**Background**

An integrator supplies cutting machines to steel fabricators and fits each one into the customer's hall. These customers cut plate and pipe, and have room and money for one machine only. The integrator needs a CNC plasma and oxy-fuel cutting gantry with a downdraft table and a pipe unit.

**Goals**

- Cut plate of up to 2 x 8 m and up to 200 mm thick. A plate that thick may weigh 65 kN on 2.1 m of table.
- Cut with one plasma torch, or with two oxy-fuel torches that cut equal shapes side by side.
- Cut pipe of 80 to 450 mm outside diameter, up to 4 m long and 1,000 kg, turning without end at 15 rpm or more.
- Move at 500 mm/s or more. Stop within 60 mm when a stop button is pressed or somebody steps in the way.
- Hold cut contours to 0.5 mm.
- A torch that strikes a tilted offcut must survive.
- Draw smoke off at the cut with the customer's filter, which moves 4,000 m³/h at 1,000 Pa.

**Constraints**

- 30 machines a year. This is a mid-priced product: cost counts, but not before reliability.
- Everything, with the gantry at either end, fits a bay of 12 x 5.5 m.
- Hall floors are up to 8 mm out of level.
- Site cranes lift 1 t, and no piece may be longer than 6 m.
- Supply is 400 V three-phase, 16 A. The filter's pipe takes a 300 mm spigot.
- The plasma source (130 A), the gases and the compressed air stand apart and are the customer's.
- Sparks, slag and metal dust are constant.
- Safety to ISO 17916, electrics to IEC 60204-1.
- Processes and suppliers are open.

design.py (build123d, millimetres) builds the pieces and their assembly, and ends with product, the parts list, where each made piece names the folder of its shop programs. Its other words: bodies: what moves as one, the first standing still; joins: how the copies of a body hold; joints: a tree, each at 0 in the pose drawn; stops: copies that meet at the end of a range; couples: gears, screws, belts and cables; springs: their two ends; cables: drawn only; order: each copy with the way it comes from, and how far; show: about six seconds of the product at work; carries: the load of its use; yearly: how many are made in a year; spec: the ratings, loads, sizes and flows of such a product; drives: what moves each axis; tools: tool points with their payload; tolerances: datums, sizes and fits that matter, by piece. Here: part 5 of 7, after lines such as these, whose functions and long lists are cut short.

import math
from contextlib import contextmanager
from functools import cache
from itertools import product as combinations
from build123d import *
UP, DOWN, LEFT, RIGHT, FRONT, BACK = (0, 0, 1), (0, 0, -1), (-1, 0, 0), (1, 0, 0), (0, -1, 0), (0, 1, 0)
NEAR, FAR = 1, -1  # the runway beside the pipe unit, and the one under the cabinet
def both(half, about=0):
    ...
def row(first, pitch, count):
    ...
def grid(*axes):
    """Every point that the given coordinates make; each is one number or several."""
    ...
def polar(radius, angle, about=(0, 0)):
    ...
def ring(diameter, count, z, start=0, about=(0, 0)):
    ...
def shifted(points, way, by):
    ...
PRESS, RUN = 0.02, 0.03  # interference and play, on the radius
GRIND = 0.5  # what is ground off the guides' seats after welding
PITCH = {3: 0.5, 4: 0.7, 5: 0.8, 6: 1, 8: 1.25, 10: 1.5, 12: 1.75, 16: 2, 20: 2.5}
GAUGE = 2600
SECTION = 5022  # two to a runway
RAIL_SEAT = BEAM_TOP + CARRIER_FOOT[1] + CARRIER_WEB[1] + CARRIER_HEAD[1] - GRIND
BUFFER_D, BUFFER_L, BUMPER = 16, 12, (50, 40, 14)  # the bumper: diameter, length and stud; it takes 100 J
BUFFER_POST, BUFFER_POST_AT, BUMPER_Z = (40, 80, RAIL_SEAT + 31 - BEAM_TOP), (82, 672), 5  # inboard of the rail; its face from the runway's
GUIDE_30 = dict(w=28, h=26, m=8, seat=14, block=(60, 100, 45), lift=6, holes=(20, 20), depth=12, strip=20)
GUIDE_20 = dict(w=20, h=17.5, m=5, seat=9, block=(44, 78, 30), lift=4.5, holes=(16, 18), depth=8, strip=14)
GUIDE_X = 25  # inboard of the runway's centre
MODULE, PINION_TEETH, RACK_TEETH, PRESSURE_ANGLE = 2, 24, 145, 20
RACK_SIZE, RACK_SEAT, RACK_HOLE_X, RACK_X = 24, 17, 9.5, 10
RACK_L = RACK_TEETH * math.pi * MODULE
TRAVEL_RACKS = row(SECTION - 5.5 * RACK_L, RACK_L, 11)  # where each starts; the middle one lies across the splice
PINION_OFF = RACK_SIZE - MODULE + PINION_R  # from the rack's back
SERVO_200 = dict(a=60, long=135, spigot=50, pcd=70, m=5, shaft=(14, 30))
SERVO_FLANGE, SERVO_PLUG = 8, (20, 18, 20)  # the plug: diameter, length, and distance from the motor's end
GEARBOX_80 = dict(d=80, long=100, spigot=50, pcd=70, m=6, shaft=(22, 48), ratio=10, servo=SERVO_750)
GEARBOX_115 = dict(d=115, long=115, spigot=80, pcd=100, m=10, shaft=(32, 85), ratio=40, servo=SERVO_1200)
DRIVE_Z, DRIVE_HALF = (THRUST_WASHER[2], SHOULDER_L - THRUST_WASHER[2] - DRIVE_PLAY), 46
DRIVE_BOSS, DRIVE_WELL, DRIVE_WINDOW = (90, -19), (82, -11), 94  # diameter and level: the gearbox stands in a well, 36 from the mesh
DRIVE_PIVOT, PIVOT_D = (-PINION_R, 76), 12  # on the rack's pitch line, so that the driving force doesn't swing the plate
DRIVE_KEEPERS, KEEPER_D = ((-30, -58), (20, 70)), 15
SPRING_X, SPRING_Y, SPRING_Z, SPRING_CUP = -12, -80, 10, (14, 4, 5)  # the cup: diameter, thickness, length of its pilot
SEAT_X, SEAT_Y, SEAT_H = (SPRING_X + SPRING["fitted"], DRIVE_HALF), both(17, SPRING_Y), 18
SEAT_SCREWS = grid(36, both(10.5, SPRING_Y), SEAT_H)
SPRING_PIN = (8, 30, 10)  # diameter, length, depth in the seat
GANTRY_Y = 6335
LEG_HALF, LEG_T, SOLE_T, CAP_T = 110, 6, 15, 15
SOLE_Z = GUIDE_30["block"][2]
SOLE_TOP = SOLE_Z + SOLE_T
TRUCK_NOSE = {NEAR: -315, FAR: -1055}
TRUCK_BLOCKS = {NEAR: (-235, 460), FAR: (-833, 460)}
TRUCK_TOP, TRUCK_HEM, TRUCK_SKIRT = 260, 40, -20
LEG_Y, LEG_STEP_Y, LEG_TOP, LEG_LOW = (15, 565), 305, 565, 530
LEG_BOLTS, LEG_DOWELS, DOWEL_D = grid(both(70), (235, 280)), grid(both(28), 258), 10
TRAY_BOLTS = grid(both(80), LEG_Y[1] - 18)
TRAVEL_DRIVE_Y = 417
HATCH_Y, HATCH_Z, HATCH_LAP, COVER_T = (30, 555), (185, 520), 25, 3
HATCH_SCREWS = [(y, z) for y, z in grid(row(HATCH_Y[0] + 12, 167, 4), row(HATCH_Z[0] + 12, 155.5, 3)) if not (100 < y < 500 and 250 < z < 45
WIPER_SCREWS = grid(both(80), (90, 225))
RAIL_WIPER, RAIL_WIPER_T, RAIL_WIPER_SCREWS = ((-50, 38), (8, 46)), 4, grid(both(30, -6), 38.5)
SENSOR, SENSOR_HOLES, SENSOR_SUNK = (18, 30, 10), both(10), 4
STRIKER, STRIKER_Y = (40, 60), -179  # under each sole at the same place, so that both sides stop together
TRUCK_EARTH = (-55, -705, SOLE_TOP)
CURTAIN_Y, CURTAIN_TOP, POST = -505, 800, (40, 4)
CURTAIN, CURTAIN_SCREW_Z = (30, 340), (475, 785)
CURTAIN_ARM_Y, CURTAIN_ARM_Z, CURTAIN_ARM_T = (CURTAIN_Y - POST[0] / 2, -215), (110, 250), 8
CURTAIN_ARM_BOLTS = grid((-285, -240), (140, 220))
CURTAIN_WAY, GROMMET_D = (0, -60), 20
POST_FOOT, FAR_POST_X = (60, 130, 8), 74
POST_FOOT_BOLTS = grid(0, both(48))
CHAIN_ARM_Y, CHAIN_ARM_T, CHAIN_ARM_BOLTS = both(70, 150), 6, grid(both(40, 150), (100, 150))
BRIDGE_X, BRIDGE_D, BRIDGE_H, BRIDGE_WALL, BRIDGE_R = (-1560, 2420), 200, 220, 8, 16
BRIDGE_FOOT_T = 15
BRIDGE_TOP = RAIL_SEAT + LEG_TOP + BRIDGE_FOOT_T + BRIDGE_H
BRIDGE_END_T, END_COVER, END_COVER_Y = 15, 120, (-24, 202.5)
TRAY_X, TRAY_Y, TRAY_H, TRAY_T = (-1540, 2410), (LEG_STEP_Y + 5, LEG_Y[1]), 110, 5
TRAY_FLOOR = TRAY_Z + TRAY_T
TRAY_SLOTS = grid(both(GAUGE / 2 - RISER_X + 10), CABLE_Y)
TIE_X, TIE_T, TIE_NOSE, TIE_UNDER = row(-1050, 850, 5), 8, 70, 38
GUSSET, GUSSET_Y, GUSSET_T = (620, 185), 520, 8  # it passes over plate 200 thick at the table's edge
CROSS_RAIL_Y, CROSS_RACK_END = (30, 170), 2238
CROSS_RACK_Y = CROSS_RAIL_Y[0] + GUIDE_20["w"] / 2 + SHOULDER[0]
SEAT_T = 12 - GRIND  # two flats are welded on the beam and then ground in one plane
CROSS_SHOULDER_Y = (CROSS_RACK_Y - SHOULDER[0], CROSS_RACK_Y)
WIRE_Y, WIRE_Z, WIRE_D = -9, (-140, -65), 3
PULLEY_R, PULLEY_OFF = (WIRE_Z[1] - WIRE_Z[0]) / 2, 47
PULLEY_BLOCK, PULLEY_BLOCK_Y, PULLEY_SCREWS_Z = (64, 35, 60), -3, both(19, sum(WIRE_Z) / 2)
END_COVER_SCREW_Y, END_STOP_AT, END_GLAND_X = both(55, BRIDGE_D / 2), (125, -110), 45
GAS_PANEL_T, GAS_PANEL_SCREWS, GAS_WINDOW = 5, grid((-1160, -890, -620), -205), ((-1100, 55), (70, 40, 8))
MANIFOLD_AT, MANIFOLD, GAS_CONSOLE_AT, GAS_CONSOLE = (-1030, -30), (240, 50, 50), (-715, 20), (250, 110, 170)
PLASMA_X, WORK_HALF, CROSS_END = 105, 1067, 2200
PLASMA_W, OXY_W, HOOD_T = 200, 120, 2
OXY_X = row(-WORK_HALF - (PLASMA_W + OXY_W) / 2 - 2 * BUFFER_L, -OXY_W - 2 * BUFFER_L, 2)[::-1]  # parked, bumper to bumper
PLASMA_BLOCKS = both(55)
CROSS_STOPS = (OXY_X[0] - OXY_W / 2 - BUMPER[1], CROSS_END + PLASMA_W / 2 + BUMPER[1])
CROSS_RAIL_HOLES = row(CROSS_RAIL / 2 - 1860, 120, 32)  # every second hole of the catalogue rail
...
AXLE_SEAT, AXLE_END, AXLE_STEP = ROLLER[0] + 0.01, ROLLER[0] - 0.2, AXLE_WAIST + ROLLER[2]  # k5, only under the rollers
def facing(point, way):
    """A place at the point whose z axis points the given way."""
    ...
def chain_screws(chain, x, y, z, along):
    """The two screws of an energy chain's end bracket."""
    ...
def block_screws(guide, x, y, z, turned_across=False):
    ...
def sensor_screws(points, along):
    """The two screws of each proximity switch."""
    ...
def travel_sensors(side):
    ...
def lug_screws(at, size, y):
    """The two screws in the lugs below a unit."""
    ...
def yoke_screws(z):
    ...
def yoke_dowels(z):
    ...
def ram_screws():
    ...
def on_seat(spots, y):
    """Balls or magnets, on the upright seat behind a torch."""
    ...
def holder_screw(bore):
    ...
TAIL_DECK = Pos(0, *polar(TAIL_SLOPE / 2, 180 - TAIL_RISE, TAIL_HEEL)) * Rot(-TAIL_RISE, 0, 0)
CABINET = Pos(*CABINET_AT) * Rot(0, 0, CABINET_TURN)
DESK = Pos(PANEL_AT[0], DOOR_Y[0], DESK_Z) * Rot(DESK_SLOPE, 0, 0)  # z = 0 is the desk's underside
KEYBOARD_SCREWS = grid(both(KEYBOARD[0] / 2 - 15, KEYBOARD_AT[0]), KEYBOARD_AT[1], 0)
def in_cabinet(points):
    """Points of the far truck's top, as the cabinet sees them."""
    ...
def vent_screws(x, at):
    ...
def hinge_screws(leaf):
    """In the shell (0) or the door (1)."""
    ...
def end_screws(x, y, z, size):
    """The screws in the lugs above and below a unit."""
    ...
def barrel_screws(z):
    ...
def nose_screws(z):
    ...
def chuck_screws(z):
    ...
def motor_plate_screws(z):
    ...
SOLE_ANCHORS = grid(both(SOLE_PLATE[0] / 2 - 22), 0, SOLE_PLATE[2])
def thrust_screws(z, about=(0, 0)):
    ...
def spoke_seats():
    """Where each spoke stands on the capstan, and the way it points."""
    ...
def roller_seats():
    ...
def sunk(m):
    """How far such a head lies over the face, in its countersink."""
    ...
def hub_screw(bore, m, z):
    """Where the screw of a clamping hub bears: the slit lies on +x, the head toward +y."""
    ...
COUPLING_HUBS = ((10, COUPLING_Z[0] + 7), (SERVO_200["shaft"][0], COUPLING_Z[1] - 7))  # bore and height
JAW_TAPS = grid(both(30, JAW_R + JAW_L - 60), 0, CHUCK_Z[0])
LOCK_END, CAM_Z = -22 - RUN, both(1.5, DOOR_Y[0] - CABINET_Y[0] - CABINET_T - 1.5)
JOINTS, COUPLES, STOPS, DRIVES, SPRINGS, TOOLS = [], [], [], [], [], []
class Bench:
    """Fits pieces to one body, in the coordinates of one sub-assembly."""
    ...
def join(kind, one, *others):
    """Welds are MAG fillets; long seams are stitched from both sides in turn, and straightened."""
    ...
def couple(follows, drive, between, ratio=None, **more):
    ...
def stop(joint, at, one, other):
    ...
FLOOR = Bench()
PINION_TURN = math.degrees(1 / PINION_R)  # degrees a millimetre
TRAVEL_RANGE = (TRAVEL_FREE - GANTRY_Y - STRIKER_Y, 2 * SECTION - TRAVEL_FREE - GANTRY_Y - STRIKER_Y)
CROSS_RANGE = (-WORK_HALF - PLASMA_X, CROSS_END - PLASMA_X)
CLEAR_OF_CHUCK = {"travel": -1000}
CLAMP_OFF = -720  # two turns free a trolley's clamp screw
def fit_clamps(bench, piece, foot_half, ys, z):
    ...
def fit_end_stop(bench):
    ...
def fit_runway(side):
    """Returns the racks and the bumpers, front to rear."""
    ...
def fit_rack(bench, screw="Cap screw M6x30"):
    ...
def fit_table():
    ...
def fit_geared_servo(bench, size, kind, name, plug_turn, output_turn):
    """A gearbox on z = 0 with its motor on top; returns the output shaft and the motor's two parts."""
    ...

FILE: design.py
def fit_rack_drive(bench, name, axis, rack, along, sense, drop, plug_turn):
    """along: how far the pinion stands from a rack's start; sense: +1 if the axis runs along the drive's y; drop: down to the rack's underside."""
    phase, pins = 180 / PINION_TEETH + along * PINION_TURN, [(*at, 0) for at in (DRIVE_PIVOT, *DRIVE_KEEPERS)]
    bench.screw("Thrust washer", pins, UP)
    with bench.aside("rack drive", travel=600):
        bench.put("Drive plate")
        output, motor = fit_geared_servo(bench.at(Pos(0, 0, DRIVE_WELL[1])), GEARBOX_80, "Axis", name, plug_turn, phase + 180)
        bench.screw("Sunk screw M6x20", ring(GEARBOX_80["pcd"], 4, DRIVE_BOSS[1], 45), DOWN, sunk(6))
        pinion = bench.at(Pos(0, 0, -drop) * Rot(0, 0, phase), name).put("Pinion", way=DOWN)
    join("press", pinion, output)
    bench.screw("Thrust washer", pins, UP, DRIVE_Z[1])
    bench.screw("Shoulder screw", pins, UP)
    heel, toe = ((x, SPRING_Y, SPRING_Z) for x in (SPRING_X, SEAT_X[0]))
    with bench.aside("drive spring", travel=600):
        seat = bench.put("Spring seat")
        join("press", seat, bench.put("Spring pin", facing(shifted([toe], RIGHT, SPRING_PIN[2])[0], LEFT), LEFT))
        spring = bench.put("Drive spring", facing(heel, RIGHT), LEFT)
        bench.put("Spring cup", facing(heel, RIGHT), LEFT)
    bench.screw("Cap screw M6x30", SEAT_SCREWS, UP)
    bench.screw("Set screw M8x25", [heel], LEFT, SPRING_CUP[1] + 25, [(0, 0, 600)], 32)
    SPRINGS.append({"copy": spring, "from": [bench.body, bench.point(heel)], "to": [bench.body, bench.point(toe)]})
    couple(name, axis, [pinion, rack], sense * PINION_TURN, unit=True)
    return motor


def fit_truck(side, racks, bumpers):
    truck, hand = Bench(Pos(side * GAUGE / 2, GANTRY_Y, RAIL_SEAT), "travel"), "Near" if side == NEAR else "Far"
    outward, nose, wall_x = (side, 0, 0), TRUCK_NOSE[side], side * (LEG_HALF - LEG_T / 2)
    for y in TRUCK_BLOCKS[side]:
        truck.put("Travel block", Pos(-side * GUIDE_X, y, 0), BACK, 2 * SECTION - GANTRY_Y + 1000)
    with truck.aside("truck", travel=300):
        base = truck.put(f"{hand} sole")
        if side == FAR:
            join("weld", base, *truck.screw("Earth stud", [TRUCK_EARTH], UP))
        walls = [truck.put(f"{hand} inner wall", Pos(-wall_x, 0, 0), (-side, 0, 0))]
        with truck.aside("outer wall", outward):
            walls.append(truck.put(f"{hand} outer wall", Pos(wall_x, 0, 0)))
            truck.weld_nuts(walls[1], 10, [(side * LEG_HALF, y, z) for y, z in (CURTAIN_ARM_BOLTS if side == NEAR else BRACKET_SCREWS + CHAIN_ARM_BOLTS)], outward, LEG_T)
        ends = [truck.put("Truck nose", Pos(0, nose, 0), FRONT), truck.put("Leg back", Pos(0, LEG_Y[1] - LEG_T, 0), BACK)]
        with truck.aside("deck", travel=400):
            deck = truck.put(f"{hand} deck")
            if side == FAR:
                truck.weld_nuts(deck, 8, [(x, y, TRUCK_TOP) for x, y in CABINET_BOLTS], UP, LEG_T)
        tops = [deck, truck.put("Leg cap", Pos(0, 0, LEG_TOP)), truck.put("Leg bar", Pos(0, 0, LEG_LOW))]
        for wall in walls:
            join("weld", wall, base, *ends, *tops)
        join("weld", base, *ends)
        if side == FAR:
            join("weld", walls[0], truck.put("Leg gusset", Pos(LEG_HALF, GUSSET_Y, LEG_LOW), RIGHT))
        striker = truck.put("Striker", Pos(-side * BUFFER_POST_AT[0], STRIKER_Y, SOLE_Z), DOWN)
        join("weld", base, striker)
        truck.put_all("Limit switch", [facing(p, DOWN) for p in travel_sensors(side)], DOWN)
        truck.screw("Cap screw M3x12", sensor_screws(travel_sensors(side), BACK), DOWN, SENSOR[2] - SENSOR_SUNK, travel=150)
    for y in TRUCK_BLOCKS[side]:
        truck.screw("Cap screw M8x25", block_screws(GUIDE_30, -side * GUIDE_X, y, SOLE_TOP), UP)
    join("snap", deck, truck.put("Access plug", Pos(-side * GUIDE_X, TRUCK_BLOCKS[side][0], TRUCK_TOP)), truck.put("Grommet", Pos(*CURTAIN_WAY, TRUCK_TOP)))
    along = GANTRY_Y + TRAVEL_DRIVE_Y - TRAVEL_RACKS[0]
    drive = truck.at(Pos(side * (RACK_X + PINION_OFF), TRAVEL_DRIVE_Y, SOLE_TOP) * Rot(0, 0, 90 - 90 * side))
    motor = fit_rack_drive(drive, f"{hand.lower()} pinion", "travel", racks[int(along // RACK_L)], side * along, side, SOLE_TOP, 90)
    truck.put("Leg hatch", Pos(side * (LEG_HALF + COVER_T / 2), 0, 0), outward)
    truck.screw("Button screw M5x10", [(side * LEG_HALF, y, z) for y, z in HATCH_SCREWS], outward, COVER_T)
    for y, way in ((nose, FRONT), (LEG_Y[1], BACK)):
        truck.put("Truck cover", Pos(0, y + way[1] * COVER_T / 2, 0) * Rot(0, 0, 90 - 90 * side), way)
        truck.screw("Button screw M6x10", [(x, y, z) for x, z in WIPER_SCREWS], way, COVER_T)
        truck.put("Rail wiper", Pos(0, y + way[1] * (COVER_T + RAIL_WIPER_T / 2), 0) * Rot(0, 0, 90 - 90 * side), way)
        truck.screw("Button screw M4x8", [(side * x, y, z) for x, z in RAIL_WIPER_SCREWS], way, COVER_T + RAIL_WIPER_T)
    if side == NEAR:
        post = truck.at(Pos(LEG_HALF + CURTAIN_ARM_T + POST[0] / 2, CURTAIN_Y, 0))
        with truck.aside("curtain post", RIGHT):
            join("weld", truck.put("Curtain arm"), post.put("Near curtain post", way=RIGHT))
        truck.screw("Bolt M10x25", [(LEG_HALF, y, z) for y, z in CURTAIN_ARM_BOLTS], RIGHT, CURTAIN_ARM_T)
    else:
        post = truck.at(Pos(FAR_POST_X, CURTAIN_Y, 0) * Rot(0, 0, 180))
        with post.aside("curtain post"):
            join("weld", post.put("Post foot", Pos(0, 0, TRUCK_TOP)), post.put("Far curtain post"))
        post.screw("Cap screw M6x16", [(x, y, TRUCK_TOP + POST_FOOT[2]) for x, y in POST_FOOT_BOLTS], UP)
        truck.put("Chain arm", way=LEFT)
        truck.screw("Bolt M10x20", [(-LEG_HALF, y, z) for y, z in CHAIN_ARM_BOLTS], LEFT, CHAIN_ARM_T)
        with truck.aside("cabinet arm", LEFT):
            arm = truck.put("Cabinet arm")
            truck.weld_nuts(arm, 8, [(x, y, TRUCK_TOP) for x, y in BRACKET_BOLTS], UP, BRACKET_WALL, [(-BRACKET[0], 0, 0)])
            join("weld", arm, truck.put("Cabinet arm flange", way=RIGHT))
        truck.screw("Bolt M10x25", [(-LEG_HALF, y, z) for y, z in BRACKET_SCREWS], LEFT, BRACKET_T)
        FLOOR.joint("travel", "slide", truck.point((GUIDE_X, TRUCK_BLOCKS[FAR][1], GUIDE_30["h"])), BACK, range=list(TRAVEL_RANGE))
    for at, bumper in zip(TRAVEL_RANGE, bumpers):
        stop("travel", at, striker, bumper)
    post.put("Light curtain", way=LEFT)
    post.screw("Cap screw M4x25", grid(-POST[0] / 2, 0, CURTAIN_SCREW_Z), LEFT, CURTAIN[0] - 10)
    return motor


BRIDGE = Bench(Pos(0, GANTRY_Y, BRIDGE_TOP), "travel")
GUIDES = BRIDGE.at(Pos(0, 0, SEAT_T))
FAR_TRUCK = Bench(Pos(-GAUGE / 2, GANTRY_Y, RAIL_SEAT), "travel")


def fit_bridge():
    """Returns the racks and the park dog."""
    legs, under = both(GAUGE / 2), -BRIDGE_H - BRIDGE_FOOT_T
    with BRIDGE.aside("bridge", travel=300):
        beam = BRIDGE.put("Bridge beam")
        for x, side in zip(BRIDGE_X, (FAR, NEAR)):
            join("weld", beam, BRIDGE.put("Bridge end", Pos(x + side * BRIDGE_END_T / 2, 0, 0), (side, 0, 0)))
        feet = BRIDGE.put_all("Bridge foot", [Pos(x, 0, under) for x in legs], DOWN)
        ties = BRIDGE.put_all("Bridge tie", [Pos(x, 0, 0) for x in TIE_X], BACK)
        join("weld", beam, *feet, *ties, *BRIDGE.put_all("Cross dog", [Pos(x, CROSS_DOG_Y, 0) for x in CROSS_DOG_X]))
        dog, seat = BRIDGE.put("Park dog"), BRIDGE.put("Front rail seat")
        join("weld", beam, dog, seat, BRIDGE.put("Rear rail seat"))
        join("weld", seat, GUIDES.put("Bridge shoulder", Pos(BRIDGE_X[0], sum(CROSS_SHOULDER_Y) / 2, GRIND) * Rot(0, 0, -90)))
        tray, lines = BRIDGE.put("Chain tray", way=BACK), row(LANES[0] - LANE_W / 2, LANE_W, 3)
        join("weld", tray, *ties, *BRIDGE.put_all("Oxy chain guide", [Pos(TRAY_X[0], y, TRAY_FLOOR) for y in lines]))
        join("weld", tray, *BRIDGE.put_all("Plasma chain guide", [Pos(TRAY_X[1] - PLASMA_GUIDE_L, y, TRAY_FLOOR) for y in lines[1:]]))
    join("snap", tray, *BRIDGE.put_all("Tray trim", [Pos(x, y, TRAY_FLOOR) for x, y in TRAY_SLOTS]))
    for leg in legs:
        BRIDGE.screw("Cap screw M12x30", [(leg + x, y, -BRIDGE_H) for x, y in LEG_BOLTS], UP)
        BRIDGE.screw("Cap screw M8x20", [(leg + x, y, TRAY_FLOOR) for x, y in TRAY_BOLTS], UP)
    for leg, foot in zip(legs, feet):  # with the gantry square and bolted tight, the holes are drilled and reamed H7 through foot and cap together
        join("press", foot, *BRIDGE.put_all("Leg dowel", [Pos(leg + x, y, under - BRIDGE_FOOT_T) for x, y in LEG_DOWELS]))
    for y in CROSS_RAIL_Y:
        guide = GUIDES.at(Pos(CROSS_STOPS[0], y, 0) * Rot(0, 0, -90))
        bar = guide.put("Cross rail")
        guide.screw("Cap screw M5x20", grid(0, CROSS_RAIL_HOLES, GUIDE_20["seat"]), UP)
        join("glue", guide.put("Cross rail strip"), bar)
    return [fit_rack(GUIDES.at(Pos(x, CROSS_RACK_Y, 0) * Rot(0, 0, 90)), "Cap screw M6x25") for x in row(CROSS_RACK_END, -RACK_L, 4)], dog


def fit_bridge_ends():
    """Stops, wire pulleys and covers, once the carriages are on."""
    middle, buffers = sum(WIRE_Z) / 2, []
    for x, stop_x, side, hand in zip(BRIDGE_X, CROSS_STOPS, (FAR, NEAR), ("Far", "Near")):
        buffers.append(fit_end_stop(GUIDES.at(Pos(stop_x, CROSS_RAIL_Y[1], 0) * Rot(0, 0, 90 * side))))
        end = BRIDGE.at(Pos(x + side * BRIDGE_END_T, 0, middle) * Rot(0, 90 - 90 * side, 0) * Pos(0, 0, -middle))
        end.put("Pulley block", way=RIGHT)
        end.screw("Cap screw M8x75", grid(PULLEY_BLOCK[0], PULLEY_BLOCK_Y + PULLEY_BLOCK[1] - 12, PULLEY_SCREWS_Z), RIGHT)
        name, axle = f"{hand.lower()} wire pulley", end.at(facing((PULLEY_OFF, PULLEY_BLOCK_Y, middle), FRONT))
        axle.put("Washer M10")
        with axle.aside("wire pulley"):
            pulley = axle.at(body=name).put("Wire pulley", Pos(0, 0, 6))
            join("press", pulley, axle.unit(("Pulley bearing inner", Pos(0, 0, 2)), ("Pulley bearing outer", Pos(0, 0, 2), name))[1])
        axle.screw("Button screw M10x30", [(0, 0, 10)], UP)
        axle.joint(name, "hinge", (0, 0, 6), UP)
        cover = BRIDGE.at(Pos(x, 0, 0))
        with cover.aside("end cover", (side, 0, 0)):
            cover.put(f"{hand} end cover")
            if side == NEAR:
                cover.device("Stop button", (END_COVER, *END_STOP_AT), RIGHT, HOOD_T)
                cover.device("Small gland", (END_GLAND_X, END_COVER_Y[1], END_STOP_AT[1]), BACK, HOOD_T, "Small gland nut")
        cover.screw("Button screw M5x10", grid(side * BRIDGE_END_T / 2, END_COVER_SCREW_Y, HOOD_T), UP)
    face, (window_x, window_z) = TRAY_Y[1] + GAS_PANEL_T, GAS_WINDOW[0]
    join("snap", BRIDGE.put("Gas panel", way=BACK), *BRIDGE.screw("Window trim", [(window_x, face, window_z)], BACK))
    BRIDGE.screw("Cap screw M5x10", [(x, face, z) for x, z in GAS_PANEL_SCREWS], BACK)
    for piece, at, size in (("Gas manifold", MANIFOLD_AT, MANIFOLD), ("Gas console", GAS_CONSOLE_AT, GAS_CONSOLE)):
        BRIDGE.put(piece, facing((at[0], face, at[1]), BACK) * Rot(0, 0, 180), BACK)
        BRIDGE.screw("Cap screw M5x8", lug_screws(at, size, face), BACK, 3)
    return buffers


def fit_yoke(carriage, piece, z, way):
    """Before the lifter is built, the dowel holes are reamed H7 through back plate and yoke together."""
    bracket = carriage.put(piece, way=way)
    join("press", bracket, *carriage.screw("Yoke dowel", yoke_dowels(z), BACK, BACK_Y[0] - BACK_Y[1] - YOKE_DOWEL[1] / 2, travel=50))
    carriage.screw("Cap screw M6x30", yoke_screws(z), BACK)


def fit_lifter(carriage, name):
    lift, spin = f"{name} lift", f"{name} screw"
    ram, screw = carriage.at(body=lift), carriage.at(Pos(0, SCREW_Y, 0), spin)
    fixed = screw.at(body=carriage.body)
    carriage.put("Lift rail", facing((0, BACK_Y[0], LIFT_RAIL_Z), FRONT), FRONT)
    carriage.screw("Cap screw M5x20", grid(0, BACK_Y[0] - GUIDE_20["seat"], tuple(LIFT_RAIL_Z + z for z in LIFT_RAIL_HOLES)), FRONT)
    blocks = [ram.put("Lift block", facing((0, BACK_Y[0], z), FRONT), UP, 300) for z in LIFT_BLOCKS]
    for at, block, screw_head in zip((-LIFT_DOWN, LIFT_UP), blocks, carriage.screw("Cap screw M8x12", LIFT_STOPS, FRONT)):
        stop(lift, at, block, screw_head)
    carriage.put_all("Limit switch", [facing(p, FRONT) * Rot(0, 0, turn) for p, turn in zip(LIFT_SENSORS, (180, 0))], FRONT)
    carriage.screw("Cap screw M3x12", sensor_screws(LIFT_SENSORS, UP), FRONT, SENSOR[2] - SENSOR_SUNK)
    ram.put("Ram", way=FRONT)
    ram.screw("Cap screw M5x16", ram_screws(), FRONT, -5.5)
    ram.put("Lift flag", way=LEFT)
    ram.screw("Cap screw M4x20", FLAG_SCREWS, LEFT, FLAG[0])
    fit_yoke(carriage, "Bearing yoke", BEARING_YOKE_Z, FRONT)
    top = BEARING_YOKE_Z[1]
    seat = Pos(0, 0, top - LIFT_BEARING[2])
    fixed.unit(("Screw bearing outer", seat), ("Screw bearing inner", seat, spin))
    fixed.put("Bearing retainer", Pos(0, 0, top))
    fixed.screw("Cap screw M4x12", ring(RETAINER[3], 4, top + RETAINER[2], 45), UP)
    with ram.aside("ball screw", DOWN, 500):
        spindle, nut = screw.unit(("Ball screw",), ("Ball nut", Pos(0, 0, NUT_BRACKET_Z[1]), lift))
        ram.put("Nut bracket", way=DOWN, travel=250)
        ram.screw("Cap screw M5x20", ring(NUT_PCD, 4, NUT_BRACKET_Z[1] + NUT_FLANGE, 45, (0, SCREW_Y)), UP)
    ram.screw("Cap screw M5x80", NUT_BRACKET_SCREWS, FRONT)
    screw.put("Screw locknut", Pos(0, 0, top))
    hubs = screw.at(Rot(0, 0, 180))
    coupling = hubs.put("Coupling")
    fit_yoke(carriage, "Motor yoke", MOTOR_YOKE_Z, UP)
    flange = Pos(0, 0, MOTOR_YOKE_Z[1])
    motor = fixed.unit(("Lift servo", flange), ("Lift servo rotor", flange, spin))
    fixed.screw("Cap screw M5x20", ring(SERVO_200["pcd"], 4, MOTOR_YOKE_Z[1] + SERVO_FLANGE, 45), UP)
    hubs.screw("Cap screw M4x12", [hub_screw(bore, 4, z) for bore, z in COUPLING_HUBS], BACK, travel=60)
    join("clamp", coupling, spindle, motor[1])
    with ram.aside("holder foot", DOWN, 350):
        foot = ram.put("Holder foot")
        balls = ram.put_all("Ball", [Pos(*p) for p in on_seat(BALLS, BALL_Y)], FRONT)
        magnets = ram.put_all("Magnet", [facing(p, BACK) for p in on_seat(MAGNETS, HOLDER_PLATE_Y[1] + MAGNET_GAP)], FRONT)
        switch = ram.put("Crash switch", facing((0, HOLDER_FOOT_Y[0], HOLDER_Z), BACK), FRONT)
        ram.put("Ram shroud")
        for way in (LEFT, RIGHT):
            ram.screw("Button screw M4x10", [(way[0] * HOLDER_FOOT_HALF, y, z) for y, z in SHROUD_SCREWS], way, HOOD_T)
    join("glue", foot, switch, *balls, *magnets)  # with the holder plate laid on as the jig, and a shim over each magnet
    ram.screw("Cap screw M6x35", FOOT_SCREWS, DOWN, travel=90)
    over_table = {} if name == "plasma" else {"after": {"oxy 2": 600, "oxy 1": 500}}
    carriage.joint(lift, "slide", (0, BACK_Y[0] - GUIDE_20["h"], LIFT_BLOCKS[0]), UP, range=[-LIFT_DOWN, LIFT_UP], **over_table)
    fixed.joint(spin, "hinge", (0, 0, top), UP)
    couple(spin, lift, [spindle, nut], -360 / SCREW_LEAD, unit=True)
    DRIVES.append({"joint": lift, "by": motor, "rated": 720, "peak": 2100, "speed": 250, "brake": True})  # 0.64 N m, 3000 rpm
    TOOLS.append({"on": foot, "at": carriage.point((0, TORCH_Y, TORCH_TIP)), "payload_kg": 12})
    return magnets

def fit_carriage(name, x, bumpers=()):
    """It slides on from the right, and one with bumpers is dressed first; returns its bench, and what dressing it gives or else its magnets."""
    plasma, kind = name == "plasma", "Plasma" if name == "plasma" else "Oxy"
    carriage = GUIDES.at(Pos(x, 0, 0), "cross" if plasma else name)
    top, spots = SADDLE_Z[1], grid(PLASMA_BLOCKS if plasma else 0, CROSS_RAIL_Y)
    with carriage.aside("carriage", RIGHT, BRIDGE_X[1] + 300 - x):
        carriage.put(f"{kind} saddle")
        carriage.put_all("Cross block", [Pos(x, y, 0) * Rot(0, 0, 90) for x, y in spots], DOWN)
        carriage.screw("Cap screw M5x20", [p for x, y in spots for p in block_screws(GUIDE_20, x, y, top - 6, turned_across=True)], UP)
        sensor = CROSS_SENSOR if plasma else PARK_SENSOR
        carriage.put("Limit switch", facing(sensor, DOWN) * Rot(0, 0, 90), DOWN)
        carriage.screw("Cap screw M3x12", sensor_screws([sensor], RIGHT), DOWN, SENSOR[2] - SENSOR_SUNK)
        carriage.put("Back plate", way=FRONT)
        carriage.screw("Cap screw M8x30", SADDLE_SCREWS, FRONT)
        carriage.put_all("Carriage brace", [Pos(x, 0, 0) for x in BRACE_X])
        carriage.screw("Cap screw M6x30", grid(BRACE_X, BRACE_TOE[0] - 8, top + BRACE_TOE[1]), UP)
        carriage.screw("Cap screw M6x25", grid(BRACE_X, BACK_Y[0], BRACE_SCREW_Z), FRONT)
        block = carriage.put("Wire anchor" if plasma else "Wire clamp", way=BACK)
        carriage.screw("Cap screw M5x30", WIRE_CLAMP_SCREWS, FRONT)
        if plasma:
            for way in (LEFT, RIGHT):
                end = [(way[0] * WIRE_CLAMP[0] / 2, WIRE_Y, TOW_Z)]
                with carriage.aside("wire terminal", way, 60):
                    carriage.screw("Wire terminal", end, way, -TERMINAL_IN)
                    carriage.put("Locknut M6", facing(end[0], way), (-way[0], 0, 0))
        else:  # slack, as the carriage is parked; three turns close the jaw on the wire
            join("rests", carriage.put("Wire jaw", Pos(0, WIRE_Y, WIRE_SLOT_Z[0]), BACK), block)
            carriage.screw("Thumb screw", [(0, WIRE_Y, WIRE_SLOT_Z[0] + JAW_SOCKET[1])], DOWN, THUMB_SCREW[1])
        magnets = fit_lifter(carriage, name)
        fitted = dress_carriage(carriage, magnets, bumpers) if bumpers else magnets
    return carriage, fitted


def dress_carriage(carriage, magnets, bumpers):
    """Tail, hood and torch; bumpers: what takes the place of the hood's rear screws. Returns these and the hood's sides, left and right."""
    plasma, valve_screws = carriage.body == "cross", lug_screws((0, VALVE_Z), VALVE, HOOD_Y[0])
    kind, half = ("Plasma", PLASMA_W / 2) if plasma else ("Oxy", OXY_W / 2)
    with carriage.aside("tail", BACK, 80):
        with carriage.aside("tail weldment"):
            wall = carriage.put(f"{kind} rear wall")
            if plasma:
                floor, webs = carriage.put("Tail floor", way=BACK), carriage.put_all("Tail web", [Pos(x, 0, 0) for x in TAIL_WEB_X])
                join("weld", wall, floor, *webs)
                join("weld", floor, *webs)
                join("weld", carriage.put("Tail deck", TAIL_DECK), *webs)
            else:
                join("weld", wall, carriage.put("Oxy tail", way=BACK))
        join("snap", wall, *carriage.screw("Port trim", [(0, SADDLE_Y[1], REAR_PORT_Z)], FRONT))
        carriage.put("IO box", facing((IO_AT[0], SADDLE_Y[1], IO_AT[1]), FRONT), FRONT)
        carriage.screw("Cap screw M4x8", grid(IO_AT[0], SADDLE_Y[1], both(IO_BOX[2] / 2 - 6, IO_AT[1])), FRONT, 3)
        if plasma:
            deck = carriage.at(TAIL_DECK * Pos(0, 0, TAIL_T))
            deck.put("Ignition console")
            deck.screw("Cap screw M5x8", CONSOLE_SCREWS, UP, 3)
    carriage.screw("Button screw M6x16", REAR_SCREWS, BACK, REAR_T)
    with carriage.aside("hood", travel=650):
        with carriage.aside("hood weldment"):
            band = carriage.put(f"{kind} hood")
            if not plasma:
                carriage.clinch_nuts(band, valve_screws, FRONT, HOOD_T, travel=400)
            sides = [carriage.put("Hood side", Pos(side * (half - HOOD_T / 2), 0, 0), (side, 0, 0)) for side in both(1)]
            join("weld", band, *sides)
            if plasma:
                join("weld", sides[1], carriage.put("Hood duct", Pos(half, 0, 0), RIGHT))
        ways = ([(LEAD_WAY_X, LEAD_WAY_Y, HOOD_Z[1])], UP) if plasma else (grid((VALVE_WAY_X, LEAD_WAY_X), HOOD_Y[0], VALVE_Z), FRONT)
        join("snap", band, *carriage.screw("Hood grommet", *ways))
        if not plasma:
            carriage.put("Gas valve", facing((0, HOOD_Y[0], VALVE_Z), FRONT), FRONT)
            carriage.screw("Cap screw M4x8", valve_screws, FRONT, 3)
    carriage.put("Hose arch")
    carriage.screw("Button screw M6x14", HOOD_TOP_SCREWS, UP, ARCH_T)
    fitted = []
    for side, bumper in zip(both(1), bumpers):
        front, rear = grid(side * half, HOOD_SCREW_Y, SADDLE_MID)
        carriage.screw("Button screw M5x10", [front], (side, 0, 0))
        fitted += carriage.screw(bumper, [rear], (side, 0, 0))
    ram, tip = carriage.at(body="plasma lift" if plasma else carriage.body + " lift"), Pos(0, TORCH_Y, TORCH_TIP)
    with ram.aside("torch", FRONT, 300):
        holder, plate = ram.put(f"{kind} holder"), ram.put("Holder plate", way=BACK)
        ram.screw("Sunk screw M5x20", grid(HOLDER_SCREW_X, HOLDER_PLATE_Y[1], HOLDER_Z), BACK, sunk(5))
        parts = ("Plasma torch", "Electrode", "Nozzle", "Shield cup") if plasma else ("Oxy torch",)
        torch = ram.unit(*((part, tip) for part in parts), travel=300)[0]
        ram.screw("Cap screw M5x30", [holder_screw(PLASMA_D if plasma else OXY_D)], RIGHT)
        if not plasma:
            join("clamp", ram.put("Height sensor", tip, DOWN), torch)
    join("clamp", holder, torch)
    join("magnet", plate, *magnets)
    return fitted, sides


def fit_chain(kind, chain, name, axis, base, mover, turn, feed, bend, tow):
    """feed, bend and tow are points under the fixed end and the bend, and over the towed end; at turn 0 the bend lies toward +x."""
    spin = Rot(0, 0, turn)
    fixed, towed = base.at(Pos(*feed) * spin), mover.at(Pos(*tow) * spin * Rot(180, 0, 0))
    middle = base.at(Pos(*bend) * spin * Pos(0, 0, chain["r"] + chain["h"] / 2), name)
    bracket = "Travel chain end" if axis == "travel" else "Cross chain end"
    fixed.put(bracket, travel=100)
    fixed.screw("Long anchor M6" if axis == "travel" else "Button screw M5x8", chain_screws(chain, 0, 0, 3, "x"), UP, travel=100)
    towed.put(bracket, travel=60)
    towed.screw("Button screw M6x10" if axis == "travel" else "Button screw M5x8", chain_screws(chain, 0, 0, 3, "x"), UP)
    middle.put(f"{kind} chain", way=RIGHT)
    base.joint(name, "slide", bend, BACK if axis == "travel" else RIGHT, lifts_off=True)
    COUPLES.append({"follows": name, "drive": axis, "ratio": 0.5, "cable": True})
    return fixed, middle, towed


def fit_trough():
    trough = FLOOR.at(Pos(TROUGH_X, 0, 0))
    for index, y in enumerate(row(TROUGH[1] / 2, TROUGH[1], 4)):
        trough.put("Feed trough" if index == 2 else "Chain trough", Pos(0, y, 0))
        trough.screw("Anchor M6", grid(0, tuple(y + v for v in TROUGH_ANCHORS), TROUGH_T), UP)
    for piece, (wide, _, deep), y in (("Feed box", FEED_BOX, FEED_BOX_Y), ("Gas inlet", GAS_INLET, GAS_INLET_Y)):
        supply = FLOOR.at(Pos(SUPPLY_X - deep / 2, y, 0) * Rot(0, 0, -90))
        supply.put(piece)
        supply.screw("Anchor M6", grid(both(wide / 2 - 10), -deep / 2 - 10, TROUGH_T), UP)


CABIN = FAR_TRUCK.at(CABINET)


def fit_cabinet():
    through_door = [(0, -400, 0)]
    with CABIN.aside("cabinet"):
        floor = CABIN.put("Cabinet floor")
        join("weld", floor, *CABIN.screw("Earth stud", [FLOOR_EARTH], UP))
        shell = CABIN.put("Cabinet shell")
        for points, way in ((vent_screws(CABINET_HALF, FAN_AT), RIGHT), (vent_screws(-CABINET_HALF, OUTLET_AT) + hinge_screws(0), LEFT)):
            CABIN.clinch_nuts(shell, points, way, CABINET_T, through_door, 60)
        roof = CABIN.put("Cabinet roof", Pos(0, 0, CABINET_H))
        join("weld", shell, floor, roof)
        for plate, z in ((floor, 0), (roof, CABINET_H - SILL_H)):
            join("weld", plate, CABIN.put("Cabinet sill", Pos(0, 0, z), FRONT))
    CABIN.screw("Bolt M8x20", in_cabinet(CABINET_BOLTS + BRACKET_BOLTS), UP, CABINET_FLOOR, [(-100, 0, 100), *through_door])
    join("snap", "Far deck-1", *CABIN.screw("Floor grommet", in_cabinet([CABINET_WAY]), UP, CABINET_FLOOR, through_door, 40))
    for at in GLANDS:
        CABIN.device("Gland", (*at, 0), DOWN, CABINET_FLOOR, "Gland nut", through_door)
    CABIN.device("Small gland", (*STOP_GLAND, 0), DOWN, CABINET_FLOOR, "Small gland nut", through_door)
    with CABIN.aside("mounting plate", FRONT, 500):
        CABIN.put("Mounting plate")
        CABIN.put_all("Plate spacer", [facing(p, BACK) for p in shifted(MOUNT_SCREWS, BACK, MOUNT_T)], BACK)
        CABIN.screw("Cap screw M6x12", MOUNT_SCREWS, FRONT)
        CABIN.put_all("Servo amplifier", [facing((x, MOUNT_Y, AMPLIFIER_Z), FRONT) for x in AMPLIFIER_X], FRONT)
        CABIN.put("Mains filter", facing((FILTER_X, MOUNT_Y, AMPLIFIER_Z), FRONT), FRONT)
        CABIN.put("Braking resistor", facing((RESISTOR_X, MOUNT_Y, AMPLIFIER_Z), FRONT), FRONT)
        CABIN.screw("Cap screw M5x8", end_screws(AMPLIFIER_X + (FILTER_X, RESISTOR_X), MOUNT_Y, AMPLIFIER_Z, AMPLIFIER), FRONT, 3)
        rails = CABIN.put_all("DIN rail", [facing((0, MOUNT_Y, z), FRONT) for z in DIN_Z], FRONT)
        CABIN.screw("Cap screw M5x8", grid(DIN_SCREW_X, MOUNT_Y, DIN_Z), FRONT, 1)
        for piece, (level, x, _) in DIN_GEAR.items():
            join("clamp", CABIN.put(piece, facing((x, MOUNT_Y, DIN_Z[level]), FRONT), FRONT), rails[level])
        CABIN.screw("Toothed washer", [PLATE_EARTH], FRONT)
        CABIN.screw("Cap screw M5x8", [PLATE_EARTH], FRONT, 1)
        board, corners = CABIN.at(facing((BOARD_AT[0], MOUNT_Y, BOARD_AT[1]), FRONT)), [(x, y, 0) for x, y in BOARD_HOLES]
        board.screw("Board spacer", corners, UP)
        board.put("Torch board", Pos(0, 0, BOARD_STAND))
        board.screw("Guard spacer", corners, UP, BOARD_STAND + BOARD[2])
        guard = board.at(Pos(0, 0, BOARD_STAND + BOARD[2] + GUARD_STAND))
        guard.put("Board guard")
        guard.screw("Cap screw M3x8", corners, UP, GUARD_T)
    CABIN.screw("Button screw M6x8", [(x, CABINET_Y[1], z) for x, _, z in MOUNT_SCREWS], BACK)
    for x, way, at, parts in ((CABINET_HALF, RIGHT, FAN_AT, ("Fan grille", "Fan")), (-CABINET_HALF, LEFT, OUTLET_AT, ("Outlet grille",))):
        CABIN.unit(*((part, facing((x, *at), way)) for part in parts), way=way, travel=90)
        CABIN.screw("Button screw M4x10", vent_screws(x, at), way, 6)
    CABIN.device("Main switch", (-CABINET_HALF, *SWITCH_AT), LEFT, CABINET_T, via=through_door)
    CABIN.device("Ready lamp", (*LAMP_AT, CABINET_H), UP, CABINET_T, via=through_door)
    CABIN.unit(*((part, Pos(*TOWER_AT, CABINET_H + z)) for part, z in (("Tower base", 0), ("Green lamp", 45), ("Red lamp", 45 + LAMP[1]))))
    CABIN.screw("Panel nut", [(*TOWER_AT, CABINET_H)], DOWN, CABINET_T, through_door, 50)
    door, lock = CABIN.at(body="door"), facing((LOCK_AT[0], DOOR_Y[0], LOCK_AT[1]), FRONT)
    desk = door.at(DESK * Pos(0, 0, DESK_T))
    with door.aside("door", [(-20, 0, 0), (0, -300, 0)]):
        leaf = door.put("Cabinet door")
        door.clinch_nuts(leaf, shifted(DESK_SCREWS, BACK, DESK_T) + hinge_screws(1), FRONT, CABINET_T)
        join("weld", leaf, *door.screw("Earth stud", [DOOR_EARTH], BACK))
        join("glue", leaf, door.put("Door gasket", way=BACK))
        join("snap", leaf, *door.screw("Door grommet", [(DOOR_WAY[0], DOOR_Y[0] + CABINET_T, DOOR_WAY[1])], BACK))
        join("glue", *door.unit(*((part, facing((PANEL_AT[0], DOOR_Y[0], PANEL_AT[1]), FRONT)) for part in ("Touch panel", "Screen")), way=FRONT))
        door.screw("Button screw M4x10", PANEL_SCREWS, BACK)
        door.put("Keyboard desk", way=FRONT)
        door.screw("Button screw M4x8", DESK_SCREWS, FRONT)
        desk.put("Keyboard", travel=40)
        desk.screw("Button screw M4x12", KEYBOARD_SCREWS, DOWN, DESK_T)
        desk.device("Stop button", (*DESK_STOP_AT, 0), UP, DESK_T)
        barrel, insert = door.unit(("Lock body", lock), ("Lock insert", lock, "door lock"), way=FRONT)
        door.screw("Panel nut", [tuple(lock.position)], BACK, CABINET_T)
        latch = door.at(lock, "door lock")
        latch.put("Lock cam", way=DOWN)
        latch.screw("Button screw M6x14", [(0, 0, CAM_Z[0])], DOWN)
        for z in HINGE_Z:
            leaves = door.unit(("Door leaf", Pos(0, 0, z)), ("Frame leaf", Pos(0, 0, z), "travel"), way=LEFT)
            door.screw("Button screw M4x8", shifted(HINGE_SCREWS[1], UP, z), FRONT, 3)
    CABIN.screw("Button screw M4x8", hinge_screws(0), LEFT, 3)
    CABIN.joint("door", "hinge", (*HINGE_AT, HINGE_Z[0]), DOWN, range=[0, DOOR_OPENS], after={"door lock": 90}, holds_by="hand")
    stop("door", DOOR_OPENS, leaf, leaves[1])
    door.joint("door lock", "hinge", tuple(lock.position), FRONT, range=[0, 90], holds_by=[insert, barrel])


HEAD = FLOOR.at(Pos(PIPE_X, HEAD_Y, PIPE_Z))
AXIAL = HEAD.at(facing((0, 0, 0), BACK))
ROTATOR_DRIVE = AXIAL.at(Pos(0, GEAR_CENTRES, MOTOR_PLATE_Z[0]) * Rot(180, 0, 0))


def fit_headstock():
    spindle, half_tooth = AXIAL.at(body="rotator"), 180 / DRIVER_TEETH
    with HEAD.aside("headstock", [(0, 0, 45), (900, 0, 0)]):
        base, shell = HEAD.put("Headstock base"), HEAD.put("Headstock shell")
        ends = HEAD.put("Headstock back", way=BACK), *HEAD.put_all("Headstock bar", [Pos(x, 0, 0) for x, _, _ in HEAD_FRONT_SCREWS[::3]], FRONT)
        join("weld", shell, base, *ends)
        join("weld", base, *ends)
        join("weld", shell, *HEAD.screw("Earth boss", [HEAD_EARTH], LEFT))
        HEAD.put("Headstock front", way=FRONT)
        HEAD.screw("Cap screw M12x40", HEAD_FRONT_SCREWS, FRONT)
        HEAD.device("Stop button", HEAD_STOP_AT, HEAD_STOP_WAY, HEAD_SHELL_T, via=[(150, 0, -150), (0, HEAD_L + 100, 0)])
        HEAD.put_all("Levelling foot", [Pos(x, y, -PIPE_Z) for x, y, _ in HEAD_FEET], DOWN)
    for x, y, _ in HEAD_FEET:
        HEAD.screw("Anchor M10", [(x, y, LEVELLER_H - PIPE_Z)], UP, via=[(-x, 0, 400), (0, HEAD_L + 100, 0)], travel=LEVELLER_H + 10)
    join("snap", shell, *HEAD.screw("Head grommet", [(-HEAD_HALF, *HEAD_WAY)], LEFT))
    with AXIAL.aside("spindle cartridge", travel=700):
        barrel = AXIAL.put("Spindle barrel")
        front, rear = Pos(0, 0, TAPER_Z[0]), Pos(0, 0, TAPER_Z[1] + TAPER[2]) * Rot(180, 0, 0)
        cup, cone = AXIAL.unit(("Taper cup", front), ("Taper cone", front, "rotator"), way=DOWN)
        seals = [AXIAL.put("Lip seal", Pos(0, 0, SEAL_Z[0]), DOWN)]
        tube = spindle.put("Spindle", way=DOWN, travel=500)
        join("press", barrel, cup, AXIAL.unit(("Taper cup", rear), ("Taper cone", rear, "rotator"), travel=200)[0])
        join("press", tube, cone)
        spindle.put("Seal spacer")
        seals.append(AXIAL.put("Lip seal", Pos(0, 0, SEAL_Z[1] + SEAL[2]) * Rot(180, 0, 0)))
        join("press", barrel, *seals)
        AXIAL.put("Motor plate")
        AXIAL.screw("Cap screw M10x35", barrel_screws(MOTOR_PLATE_Z[1]), UP)
        with ROTATOR_DRIVE.aside("geared servo", [(0, 0, 90), (0, -200, 0)]):
            output, motor = fit_geared_servo(ROTATOR_DRIVE, GEARBOX_115, "Rotator", "rotator pinion", 90, -half_tooth)
        AXIAL.screw("Cap screw M10x35", motor_plate_screws(MOTOR_PLATE_Z[1]), UP)
        driver = AXIAL.at(Pos(0, GEAR_CENTRES, 0) * Rot(0, 0, half_tooth), "rotator pinion")
        pinion = driver.put("Spindle pinion")
        driver.screw("Set screw M8x12", [(-GEARBOX_115["shaft"][0] / 2 - 12, 0, DRIVER_SCREW_Z)], LEFT)
        AXIAL.unit(("Brush holder",), ("Brush",), way=FRONT)
        AXIAL.screw("Cap screw M6x20", BRUSH_SCREWS, UP, 5)
        spindle.put("Gear key", way=RIGHT)
        gear = spindle.put("Spindle gear")
        spindle.put("Spindle locknut", Pos(0, 0, GEAR_Z[1]))
        spindle.screw("Set screw M8x12", shifted([LOCKNUT_GRUB], UP, GEAR_Z[1]), (*polar(1, 45), 0), 12)
    AXIAL.screw("Cap screw M10x35", barrel_screws(0), DOWN)
    spindle.put("Chuck flange", way=DOWN)
    spindle.screw("Cap screw M12x40", nose_screws(CHUCK_FLANGE_Z[0]), DOWN)
    jaws = {f"jaw {i}": Rot(0, 0, angle) for i, angle in enumerate(row(0, 120, 3), 1)}
    chuck, *masters = spindle.unit(("Chuck body",), *(("Chuck jaw", turn, jaw) for jaw, turn in jaws.items()), way=DOWN)
    for (jaw, turn), master in zip(jaws.items(), masters):
        spindle.at(turn).joint(jaw, "slide", (CHUCK_BORE / 2, 0, CHUCK_Z[0] + JAW[1]), RIGHT, range=[JAW_SHUT, CHUCK_D / 2 - JAW_R], comes_out=True, holds_by=[master, chuck])
    spindle.screw("Cap screw M16x110", chuck_screws(CHUCK_Z[0] + CHUCK_SUNK), DOWN, travel=150)
    for jaw, turn in jaws.items():
        master = spindle.at(turn, jaw)
        master.put("Top jaw", way=DOWN)
        master.screw("Cap screw M20x40", shifted(JAW_TAPS, DOWN, TOP_JAW_H[2]), DOWN, travel=120)
    with HEAD.aside("rear cover", BACK):
        join("weld", HEAD.put("Headstock cover"), HEAD.put("Guard tube", facing((0, HEAD_L, 0), FRONT), FRONT))
    HEAD.screw("Button screw M6x10", HEAD_COVER_SCREWS, BACK, COVER_T)
    HEAD.put("Rotator amplifier", facing((-HEAD_HALF, *HEAD_AMPLIFIER_AT), LEFT), LEFT)
    HEAD.screw("Cap screw M5x8", end_screws(-HEAD_HALF, *HEAD_AMPLIFIER_AT, AMPLIFIER), LEFT, 3)
    HEAD.screw("Box spacer", SIDE_BOX_SCREWS, LEFT)
    join("glue", shell, HEAD.put("Box gasket", way=LEFT, travel=90))
    with HEAD.aside("side box", LEFT, 90):
        join("weld", HEAD.put("Side box"), *HEAD.screw("Earth stud", [BOX_EARTH], RIGHT, travel=90))
        HEAD.device("Small gland", (-HEAD_HALF - SIDE_BOX_D / 2, HEAD_STOP_GLAND_Y, SIDE_BOX_Z[0]), DOWN, HOOD_T, "Small gland nut")
        for y in HEAD_GLAND_Y:
            HEAD.device("Gland", (-HEAD_HALF - SIDE_BOX_D / 2, y, SIDE_BOX_Z[0]), DOWN, HOOD_T, "Gland nut")
    HEAD.screw("Button screw M5x10", SIDE_BOX_SCREWS, LEFT, SIDE_BOX_D)
    AXIAL.joint("rotator", "hinge", (0, 0, TAPER_Z[0]), UP)
    couple("rotator pinion", "rotator", [pinion, gear], GEAR_TEETH / DRIVER_TEETH)
    DRIVES.append({"joint": "rotator", "by": motor, "rated": 500, "peak": 1200, "speed": 120, "brake": True})  # 3.8 N m, 3000 rpm


def fit_track():
    """Returns the rails, left and right, and the buffers at their ends, front and rear."""
    rails, buffers = [], []
    for x in both(TRACK_HALF, PIPE_X):
        line = FLOOR.at(Pos(x, 0, 0))
        line.put_all("Sole plate", [Pos(0, y, 0) for y in SOLE_PLATE_Y])
        rails.append(line.put("Track rail", Pos(0, TRACK_Y[0], SOLE_PLATE[2])))
        fit_clamps(line, "Rail clamp", TRACK_RAIL["foot"] / 2, SOLE_PLATE_Y, SOLE_PLATE[2])
        line.screw("Anchor M12", [p for y in SOLE_PLATE_Y for p in shifted(SOLE_ANCHORS, BACK, y)], UP)
        for y, turn in zip(TRACK_Y, (0, 180)):
            end = line.at(Pos(0, y, 0) * Rot(0, 0, turn))
            end.put("Track end post", way=FRONT)
            end.screw("Cap screw M6x25", END_POST_SCREWS, FRONT, END_POST[1])
            buffers += end.screw("Buffer", [END_BUFFER], BACK)
    return rails, buffers


def fit_cradle(cradle):
    """Returns the lower lug and the jack screws."""
    box_x = CRADLE_X[1] - CRADLE_BOX[0] / 2
    with cradle.aside("cradle weldment"):
        rear = cradle.put("Cradle plate", Pos(0, (CRADLE_GAP + CRADLE_T) / 2, 0))
        boxes = []
        for side in both(1):
            end = cradle.at(Pos(side * box_x, 0, 0) * Rot(0, 0, 90 - 90 * side))
            boxes.append(end.put("Cradle box", way=FRONT if side > 0 else BACK))
            join("weld", boxes[-1], rear, end.put("Cradle cap"), end.put("Cradle base", way=DOWN))
        front = cradle.put("Cradle plate", Pos(0, -(CRADLE_GAP + CRADLE_T) / 2, 0), FRONT)
        lugs = cradle.put_all("Cradle lug", [Pos(0, 0, z) for z in CRADLE_LUG_Z], BACK)
        join("weld", front, *boxes)
        join("weld", rear, *lugs)
    cradle.screw("Bolt M10x60", grid(both(CRADLE_BOLT_X), 0, CRADLE_Z[0]), DOWN, CRADLE_BOLT_OUT)
    return lugs[0], cradle.put_all("Jack screw", [Pos(x, 0, CRADLE_Z[0]) for x in both(JACK_X)], DOWN)


def fit_insert(bench, name):
    """It is lifted out for large pipes."""
    bench.joint(name, "slide", (CRADLE_PIN_AT[0], 0, CRADLE_PIN_AT[1]), UP, range=[0, 200], loose=True)
    cradle = bench.at(body=name)
    off = (INSERT_GAP + CRADLE_T) / 2
    with cradle.aside("insert"):
        with cradle.aside("insert weldment"):
            rear = cradle.put("Insert plate", Pos(0, off, 0))
            pins = cradle.put_all("Insert pin", [Pos(x, 0, CRADLE_PIN_AT[1]) for x in both(CRADLE_PIN_AT[0])], FRONT)
            tie = cradle.put("Insert tie", way=FRONT)
            front = cradle.put("Insert front", Pos(0, -off, 0), FRONT)
        face = -off - CRADLE_T / 2
        cradle.put("Handle", Pos(0, face, 0), FRONT)
        cradle.screw("Cap screw M6x20", [(x, face, z) for x, z in HANDLE_AT], FRONT, 12)
    for plate in (front, rear):
        join("weld", plate, tie, *pins)
    for hand, ((x, z), angle) in zip(("left", "right"), roller_seats()):
        seat, lean = cradle.at(facing((x, 0, z), BACK)), polar(1, angle)
        with cradle.aside("pipe rollers", (lean[0], 0, lean[1]), 60):
            axle = seat.put("Roller axle")
            for end, level, way in (("rear", AXLE_WAIST, UP), ("front", -AXLE_STEP, DOWN)):
                roller, place = f"{hand} {end} roller of {name}", Pos(0, 0, level)
                join("press", axle, seat.unit(("Roller inner", place), ("Pipe roller", place, roller), way=way)[0])
                seat.joint(roller, "hinge", (0, 0, level + ROLLER[2] / 2), UP)
        join("rests", axle, front, rear)


def fit_steady(number, y, rails):
    """Returns its right front wheel, its clamp pad and its clamp screw."""
    name, height = f"steady {number}", f"cradle {number}"
    trolley = FLOOR.at(Pos(PIPE_X, y, 0), name)
    cradle, seats, nuts, hubs, pads = trolley.at(Pos(0, CRADLE_Y, PIPE_Z), height), [], [], [], {}
    with trolley.aside("steady", travel=800):
        with trolley.aside("trolley"):
            deck = trolley.put("Trolley deck")
            trolley.weld_nuts(deck, 10, [(side * x, v, DECK_Z[1]) for side in both(1) for x, v in JACK_PLATE_BOLTS], UP, DECK_T, travel=150)
            join("weld", deck, *(trolley.put("Trolley cheek", Pos(side * (DECK_HALF + CHEEK_T / 2), 0, 0), (side, 0, 0)) for side in both(1)))
        for side, hand, rail_copy in zip(both(1), ("Left", "Right"), rails):
            out, wheels = (side, 0, 0), []
            for end, wheel_y, way in zip(("front", "rear"), WHEEL_Y, (FRONT, BACK)):
                body, hub = f"{hand.lower()} {end} wheel {number}", (side * (DECK_HALF + CHEEK_T), wheel_y, TRACK_TOP + WHEEL_D / 2)
                trolley.put("Wheel stud", facing(hub, (-side, 0, 0)), out)
                trolley.screw("Nut M16", [hub], (-side, 0, 0), CHEEK_T)
                race = facing(shifted([hub], out, WHEEL_Z[0])[0], out)
                wheels.append(trolley.unit(("Wheel inner", race), ("Wheel", race, body), way=out)[1])
                trolley.screw("Stop washer", [hub], out, WHEEL_Z[1])
                trolley.screw("Bolt M12x16", [hub], out, WHEEL_Z[1] + 4)
                trolley.joint(body, "hinge", hub, RIGHT)
                couple(body, name, [wheels[-1], rail_copy], math.degrees(2 / WHEEL_D), friction=True)
                pad = "Guide pad" if side == way[1] else "Front guide pad" if side > 0 else "Clamp pad"
                pads[pad] = trolley.put(pad, Pos(side * GUIDE_PAD_X, way[1] * (TROLLEY_HALF + GUIDE_PAD[1] / 2), 0) * Rot(0, 0, 90 - 90 * side), way)
                trolley.screw("Cap screw M6x25", [(side * x, way[1] * v, z) for x, v, z in GUIDE_PAD_SCREWS], way, GUIDE_PAD[1] - 7)
            seats.append(trolley.put(f"{hand} jack plate", Pos(0, 0, DECK_Z[1])))
            trolley.screw("Bolt M10x30", [(side * x, v, JACK_Z) for x, v in JACK_PLATE_BOLTS], UP)
            jack = trolley.at(Pos(side * JACK_X, CRADLE_Y, JACK_Z))
            nut = jack.at(Rot(0, 0, SPOKE_TURN), f"{hand.lower()} nut {number}")
            jack.put("Thrust ring")
            jack.screw("Sunk screw M8x25", thrust_screws(THRUST[1] - 0.04), UP)
            with nut.aside("capstan"):
                nuts.append(nut.put("Jack nut"))
                collar = nut.put("Capstan" if side > 0 else "Nut collar")
                join("press", nuts[-1], collar)
                for point, way in spoke_seats() if side > 0 else ():
                    join("glue", collar, nut.put("Capstan spoke", facing(point, tuple(-w for w in way)), way))
            hubs.append(nut.at(Rot(0, 0, 90 + 90 * side)))  # the set screws stand between the belt's strands
            jack.joint(nut.body, "hinge", (0, 0, THRUST[1]), UP)
        with trolley.aside("belt drive", DOWN):
            pulleys = [hub.put("Belt pulley") for hub in hubs]
            belt = trolley.put("Belt", Pos(0, CRADLE_Y, JACK_Z))
        for hub in hubs:
            hub.screw("Set screw M8x12", [(JACK_NUT_D / 2 - RUN + 12, 0, sum(BELT_Z) / 2)], RIGHT, via=[(0, 0, -150)], travel=35)
        post = trolley.put("Guide post", Pos(*POST_AT, JACK_Z) * Rot(180, 0, 0))
        with cradle.aside("cradle", travel=400):
            lug, screws = fit_cradle(cradle)
        tips = grid(both(JACK_X), 0, CRADLE_Z[0] - JACK_SCREW_L)
        washers = cradle.screw("Stop washer", tips, DOWN)
        cradle.screw("Bolt M12x25", tips, DOWN, 4)
        fit_insert(cradle, f"insert {number}")
    tip = (-TRACK_HALF - TRACK_RAIL["head"] / 2, TROLLEY_HALF + GUIDE_PAD[1] / 2, TRACK_CLAMP[0])
    clamp, = trolley.at(body=f"track clamp {number}").screw("Track clamp", [tip], LEFT, TRACK_CLAMP[1], travel=70)
    trolley.joint(f"track clamp {number}", "screw", tip, RIGHT, pitch=PITCH[10], range=[-360 * TRACK_CLAMP[1] / PITCH[10], 0], comes_out=True)
    lever = jack.at(Rot(0, 0, LEVER_TURN)).put("Capstan lever", facing((-LEVER[2], 0, LEVER[0] / 2), LEFT), FRONT, 400)
    join("rests", lever, *seats)
    trolley.joint(height, "slide", (*POST_AT, PIPE_Z + CRADLE_LUG_Z[0]), UP, range=[-CRADLE_DOWN, CRADLE_UP], holds_by=[screws[1], nuts[1]])
    stop(height, -CRADLE_DOWN, lug, post)
    stop(height, CRADLE_UP, washers[1], nuts[1])
    for hand, nut, screw in zip(("left", "right"), nuts, screws):
        couple(f"{hand} nut {number}", height, [nut, screw], -360 / JACK_THREAD[1])
    couple(f"left nut {number}", f"right nut {number}", pulleys, belt=belt)
    return wheels[0], pads["Clamp pad"], clamp


def fit_steadies(rails, buffers):
    steadies = [fit_steady(number, y, rails) for number, y in enumerate(TROLLEY_Y, 1)]
    gap = TROLLEY_Y[1] - TROLLEY_Y[0] - 2 * (TROLLEY_HALF + GUIDE_PAD[1])
    ahead = TRACK_Y[0] + BUFFER_L + WHEEL_Y[1] + WHEEL_D / 2 - TROLLEY_Y[0]
    behind = TRACK_Y[1] - BUFFER_L - TROLLEY_HALF - GUIDE_PAD[1] - TROLLEY_Y[-1]
    ranges = [[ahead - i * gap, behind + (2 - i) * gap] for i in range(3)]
    for i, y in enumerate(TROLLEY_Y):
        aside = {f"track clamp {k + 1}": CLAMP_OFF for k in range(3)} | {f"steady {k + 1}": ranges[k][k > i] for k in sorted(range(3), key=lambda k: -abs(k - i)) if k != i}
        FLOOR.joint(f"steady {i + 1}", "slide", (PIPE_X, y, TRACK_TOP), BACK, range=ranges[i], after=aside, lifts_off=True, holds_by=[steadies[i][2], rails[0]])
    stop("steady 1", ahead, steadies[0][0], buffers[2])
    stop("steady 3", behind, steadies[2][1], buffers[1])

def fit_machine():
    runways = {side: fit_runway(side) for side in (NEAR, FAR)}
    fit_table()
    fit_trough()
    motors = [fit_truck(side, *runway) for side, runway in runways.items()]
    DRIVES.append({"joint": "travel", "by": motors[0], "rated": 1900, "peak": 5700, "speed": 590})
    racks, park_dog = fit_bridge()
    first, (first_ends, first_hood) = fit_carriage("oxy 1", OXY_X[0], ("Park magnet", "Magnet keeper"))
    second, (second_ends, _) = fit_carriage("oxy 2", OXY_X[1], ("Park magnet", "Buffer"))
    plasma, magnets = fit_carriage("plasma", PLASMA_X)
    along, drive = CROSS_RACK_END - PLASMA_X, plasma.at(Pos(0, CROSS_RACK_Y + PINION_OFF, SADDLE_Z[1]) * Rot(0, 0, 90))
    motor = fit_rack_drive(drive, "cross pinion", "cross", racks[int(along // RACK_L)], along, -1, SADDLE_Z[1], 0)
    DRIVES.append({"joint": "cross", "by": motor, "rated": 950, "peak": 2850, "speed": 590})  # 2.4 N m, 10:1
    bumpers = fit_bridge_ends()
    plasma_ends, plasma_hood = dress_carriage(plasma, magnets, ("Buffer", "Button screw M5x10"))
    free, guide = CROSS_RANGE[1] - CROSS_RANGE[0], (CROSS_RAIL_Y[0], GUIDE_20["h"])
    GUIDES.joint("cross", "slide", (PLASMA_X, *guide), RIGHT, range=list(CROSS_RANGE), after=CLEAR_OF_CHUCK)
    GUIDES.joint("oxy 2", "slide", (OXY_X[1], *guide), RIGHT, range=[0, free], after={**CLEAR_OF_CHUCK, "cross": CROSS_RANGE[1]}, holds_by=[second_ends[0], first_ends[1]])
    GUIDES.joint("oxy 1", "slide", (OXY_X[0], *guide), RIGHT, range=[0, free], after={**CLEAR_OF_CHUCK, "cross": CROSS_RANGE[1], "oxy 2": free}, holds_by=[first_ends[0], park_dog])
    stop("cross", CROSS_RANGE[0], plasma_ends[0], second_ends[1])
    stop("cross", CROSS_RANGE[1], plasma_hood[1], bumpers[1])
    stop("oxy 1", 0, first_hood[0], bumpers[0])
    chains = {"plasma": fit_chain("Plasma", PLASMA_CHAIN, "plasma chain", "cross", BRIDGE, plasma, 0, (PLASMA_FEED, LANES[1], TRAY_FLOOR), (PLASMA_BEND, LANES[1], TRAY_FLOOR), (0, LANES[1], PLASMA_TAIL_Z))}
    for bench, x, lane in zip((first, second), OXY_X, LANES):
        chains[bench.body] = fit_chain("Oxy", OXY_CHAIN, bench.body + " chain", bench.body, BRIDGE, bench, 180, (OXY_FEED, lane, TRAY_FLOOR), (x + OXY_BEND, lane, TRAY_FLOOR), (0, lane, OXY_TAIL_Z))
    tow = (TROUGH_X + GAUGE / 2, sum(CHAIN_ARM_Y) / 2, TRAVEL_CHAIN_TOP - RAIL_SEAT)
    chains["travel"] = fit_chain("Travel", TRAVEL_CHAIN, "travel chain", "travel", FLOOR, FAR_TRUCK, 90, (TROUGH_X, TRAVEL_FEED, TROUGH_T), (TROUGH_X, TRAVEL_BEND, TROUGH_T), tow)
    fit_cabinet()
    fit_headstock()
    fit_steadies(*fit_track())
    return chains, {"plasma": plasma, "oxy 1": first, "oxy 2": second}



CABLES = []
POWER, SIGNAL, SHEATH, OXYGEN, FUEL, AIR = "#e2701a rubber", "#55585c rubber", "black rubber", "#2456b0 rubber", "#b3262a rubber", "#4d8fd6 rubber"
BUS, SAFETY, EARTH = "#2f8f46 rubber", "#d9b916 rubber", "#9bbb2a rubber"
STUD_H = 9  # of an earth stud
OXYGEN_MAIN_D, CUTTING_HOSE_D = 16, 13  # ISO 3821 hoses of 9 and 6.3 bore: the oxygen supply, and each torch's cutting oxygen
SWEEP = 300  # the radius that a free-hanging hose takes where it has room
BOW_Y, BOW_R = -410, 65  # before an oxy-fuel hood, cutting-oxygen hose and sensor leads stand out in a bow that the lift's stroke draws on
TORCH_LOOP = [(x, y, z, SWEEP) for x, y, z in ((50, 230, 665), (125, 130, 530), (130, 330, 300), (130, 270, 110), (130, -70, 50), (120, -250, 10))]  # the plasma torch's lead
NEAR_TRUCK = Bench(Pos(GAUGE / 2, GANTRY_Y, RAIL_SEAT), "travel")
RUN_Z, LANE_Z = 170, TRAY_FLOOR + 25  # the middle of the bundle in a truck, and in the tray
PLUG_Y = MOUNT_Y - AMPLIFIER[1]  # the amplifiers' fronts
PLUG_Z = row(AMPLIFIER_Z - 55, 55, 3)  # motor, bus and supply


def on(bench, *points):
    """Corners of a cable on one body; a fourth number is the corner's radius."""
    return [(bench.body, Vector(bench.point(p[:3])), p[3] if len(p) > 3 else None) for p in points]


def cable(d, finish, *legs):
    """A cable along straight legs, each corner rounded to a little over three diameters."""
    corners = [corner for leg in legs for corner in leg]
    spans = [b[1] - a[1] for a, b in zip(corners, corners[1:])]
    ways = [span.normalized() for span in spans]
    wanted = [0, *((c[2] or 3.3 * d) * math.tan(math.radians(a.get_angle(b)) / 2) for c, a, b in zip(corners[1:], ways, ways[1:])), 0]
    room = [min(1, span.length / (a + b + 1e-9)) for span, a, b in zip(spans, wanted, wanted[1:])]
    points = []
    for i, (body, at, _) in enumerate(corners):
        before, after = ways[max(i - 1, 0)], ways[min(i, len(ways) - 1)]
        cut = wanted[i] * min(room[max(i - 1, 0):i + 1])
        for point, way in ((at - before * cut, before), (at + after * cut, after)):
            if points and (point - Vector(points[-1][1])).length < 2:
                if len(points) == 1:
                    continue
                points.pop()
            points.append([body, [round(v, 2) for v in point], [round(v, 4) for v in way]])
    CABLES.append({"d": d, "finish": finish, "through": points})
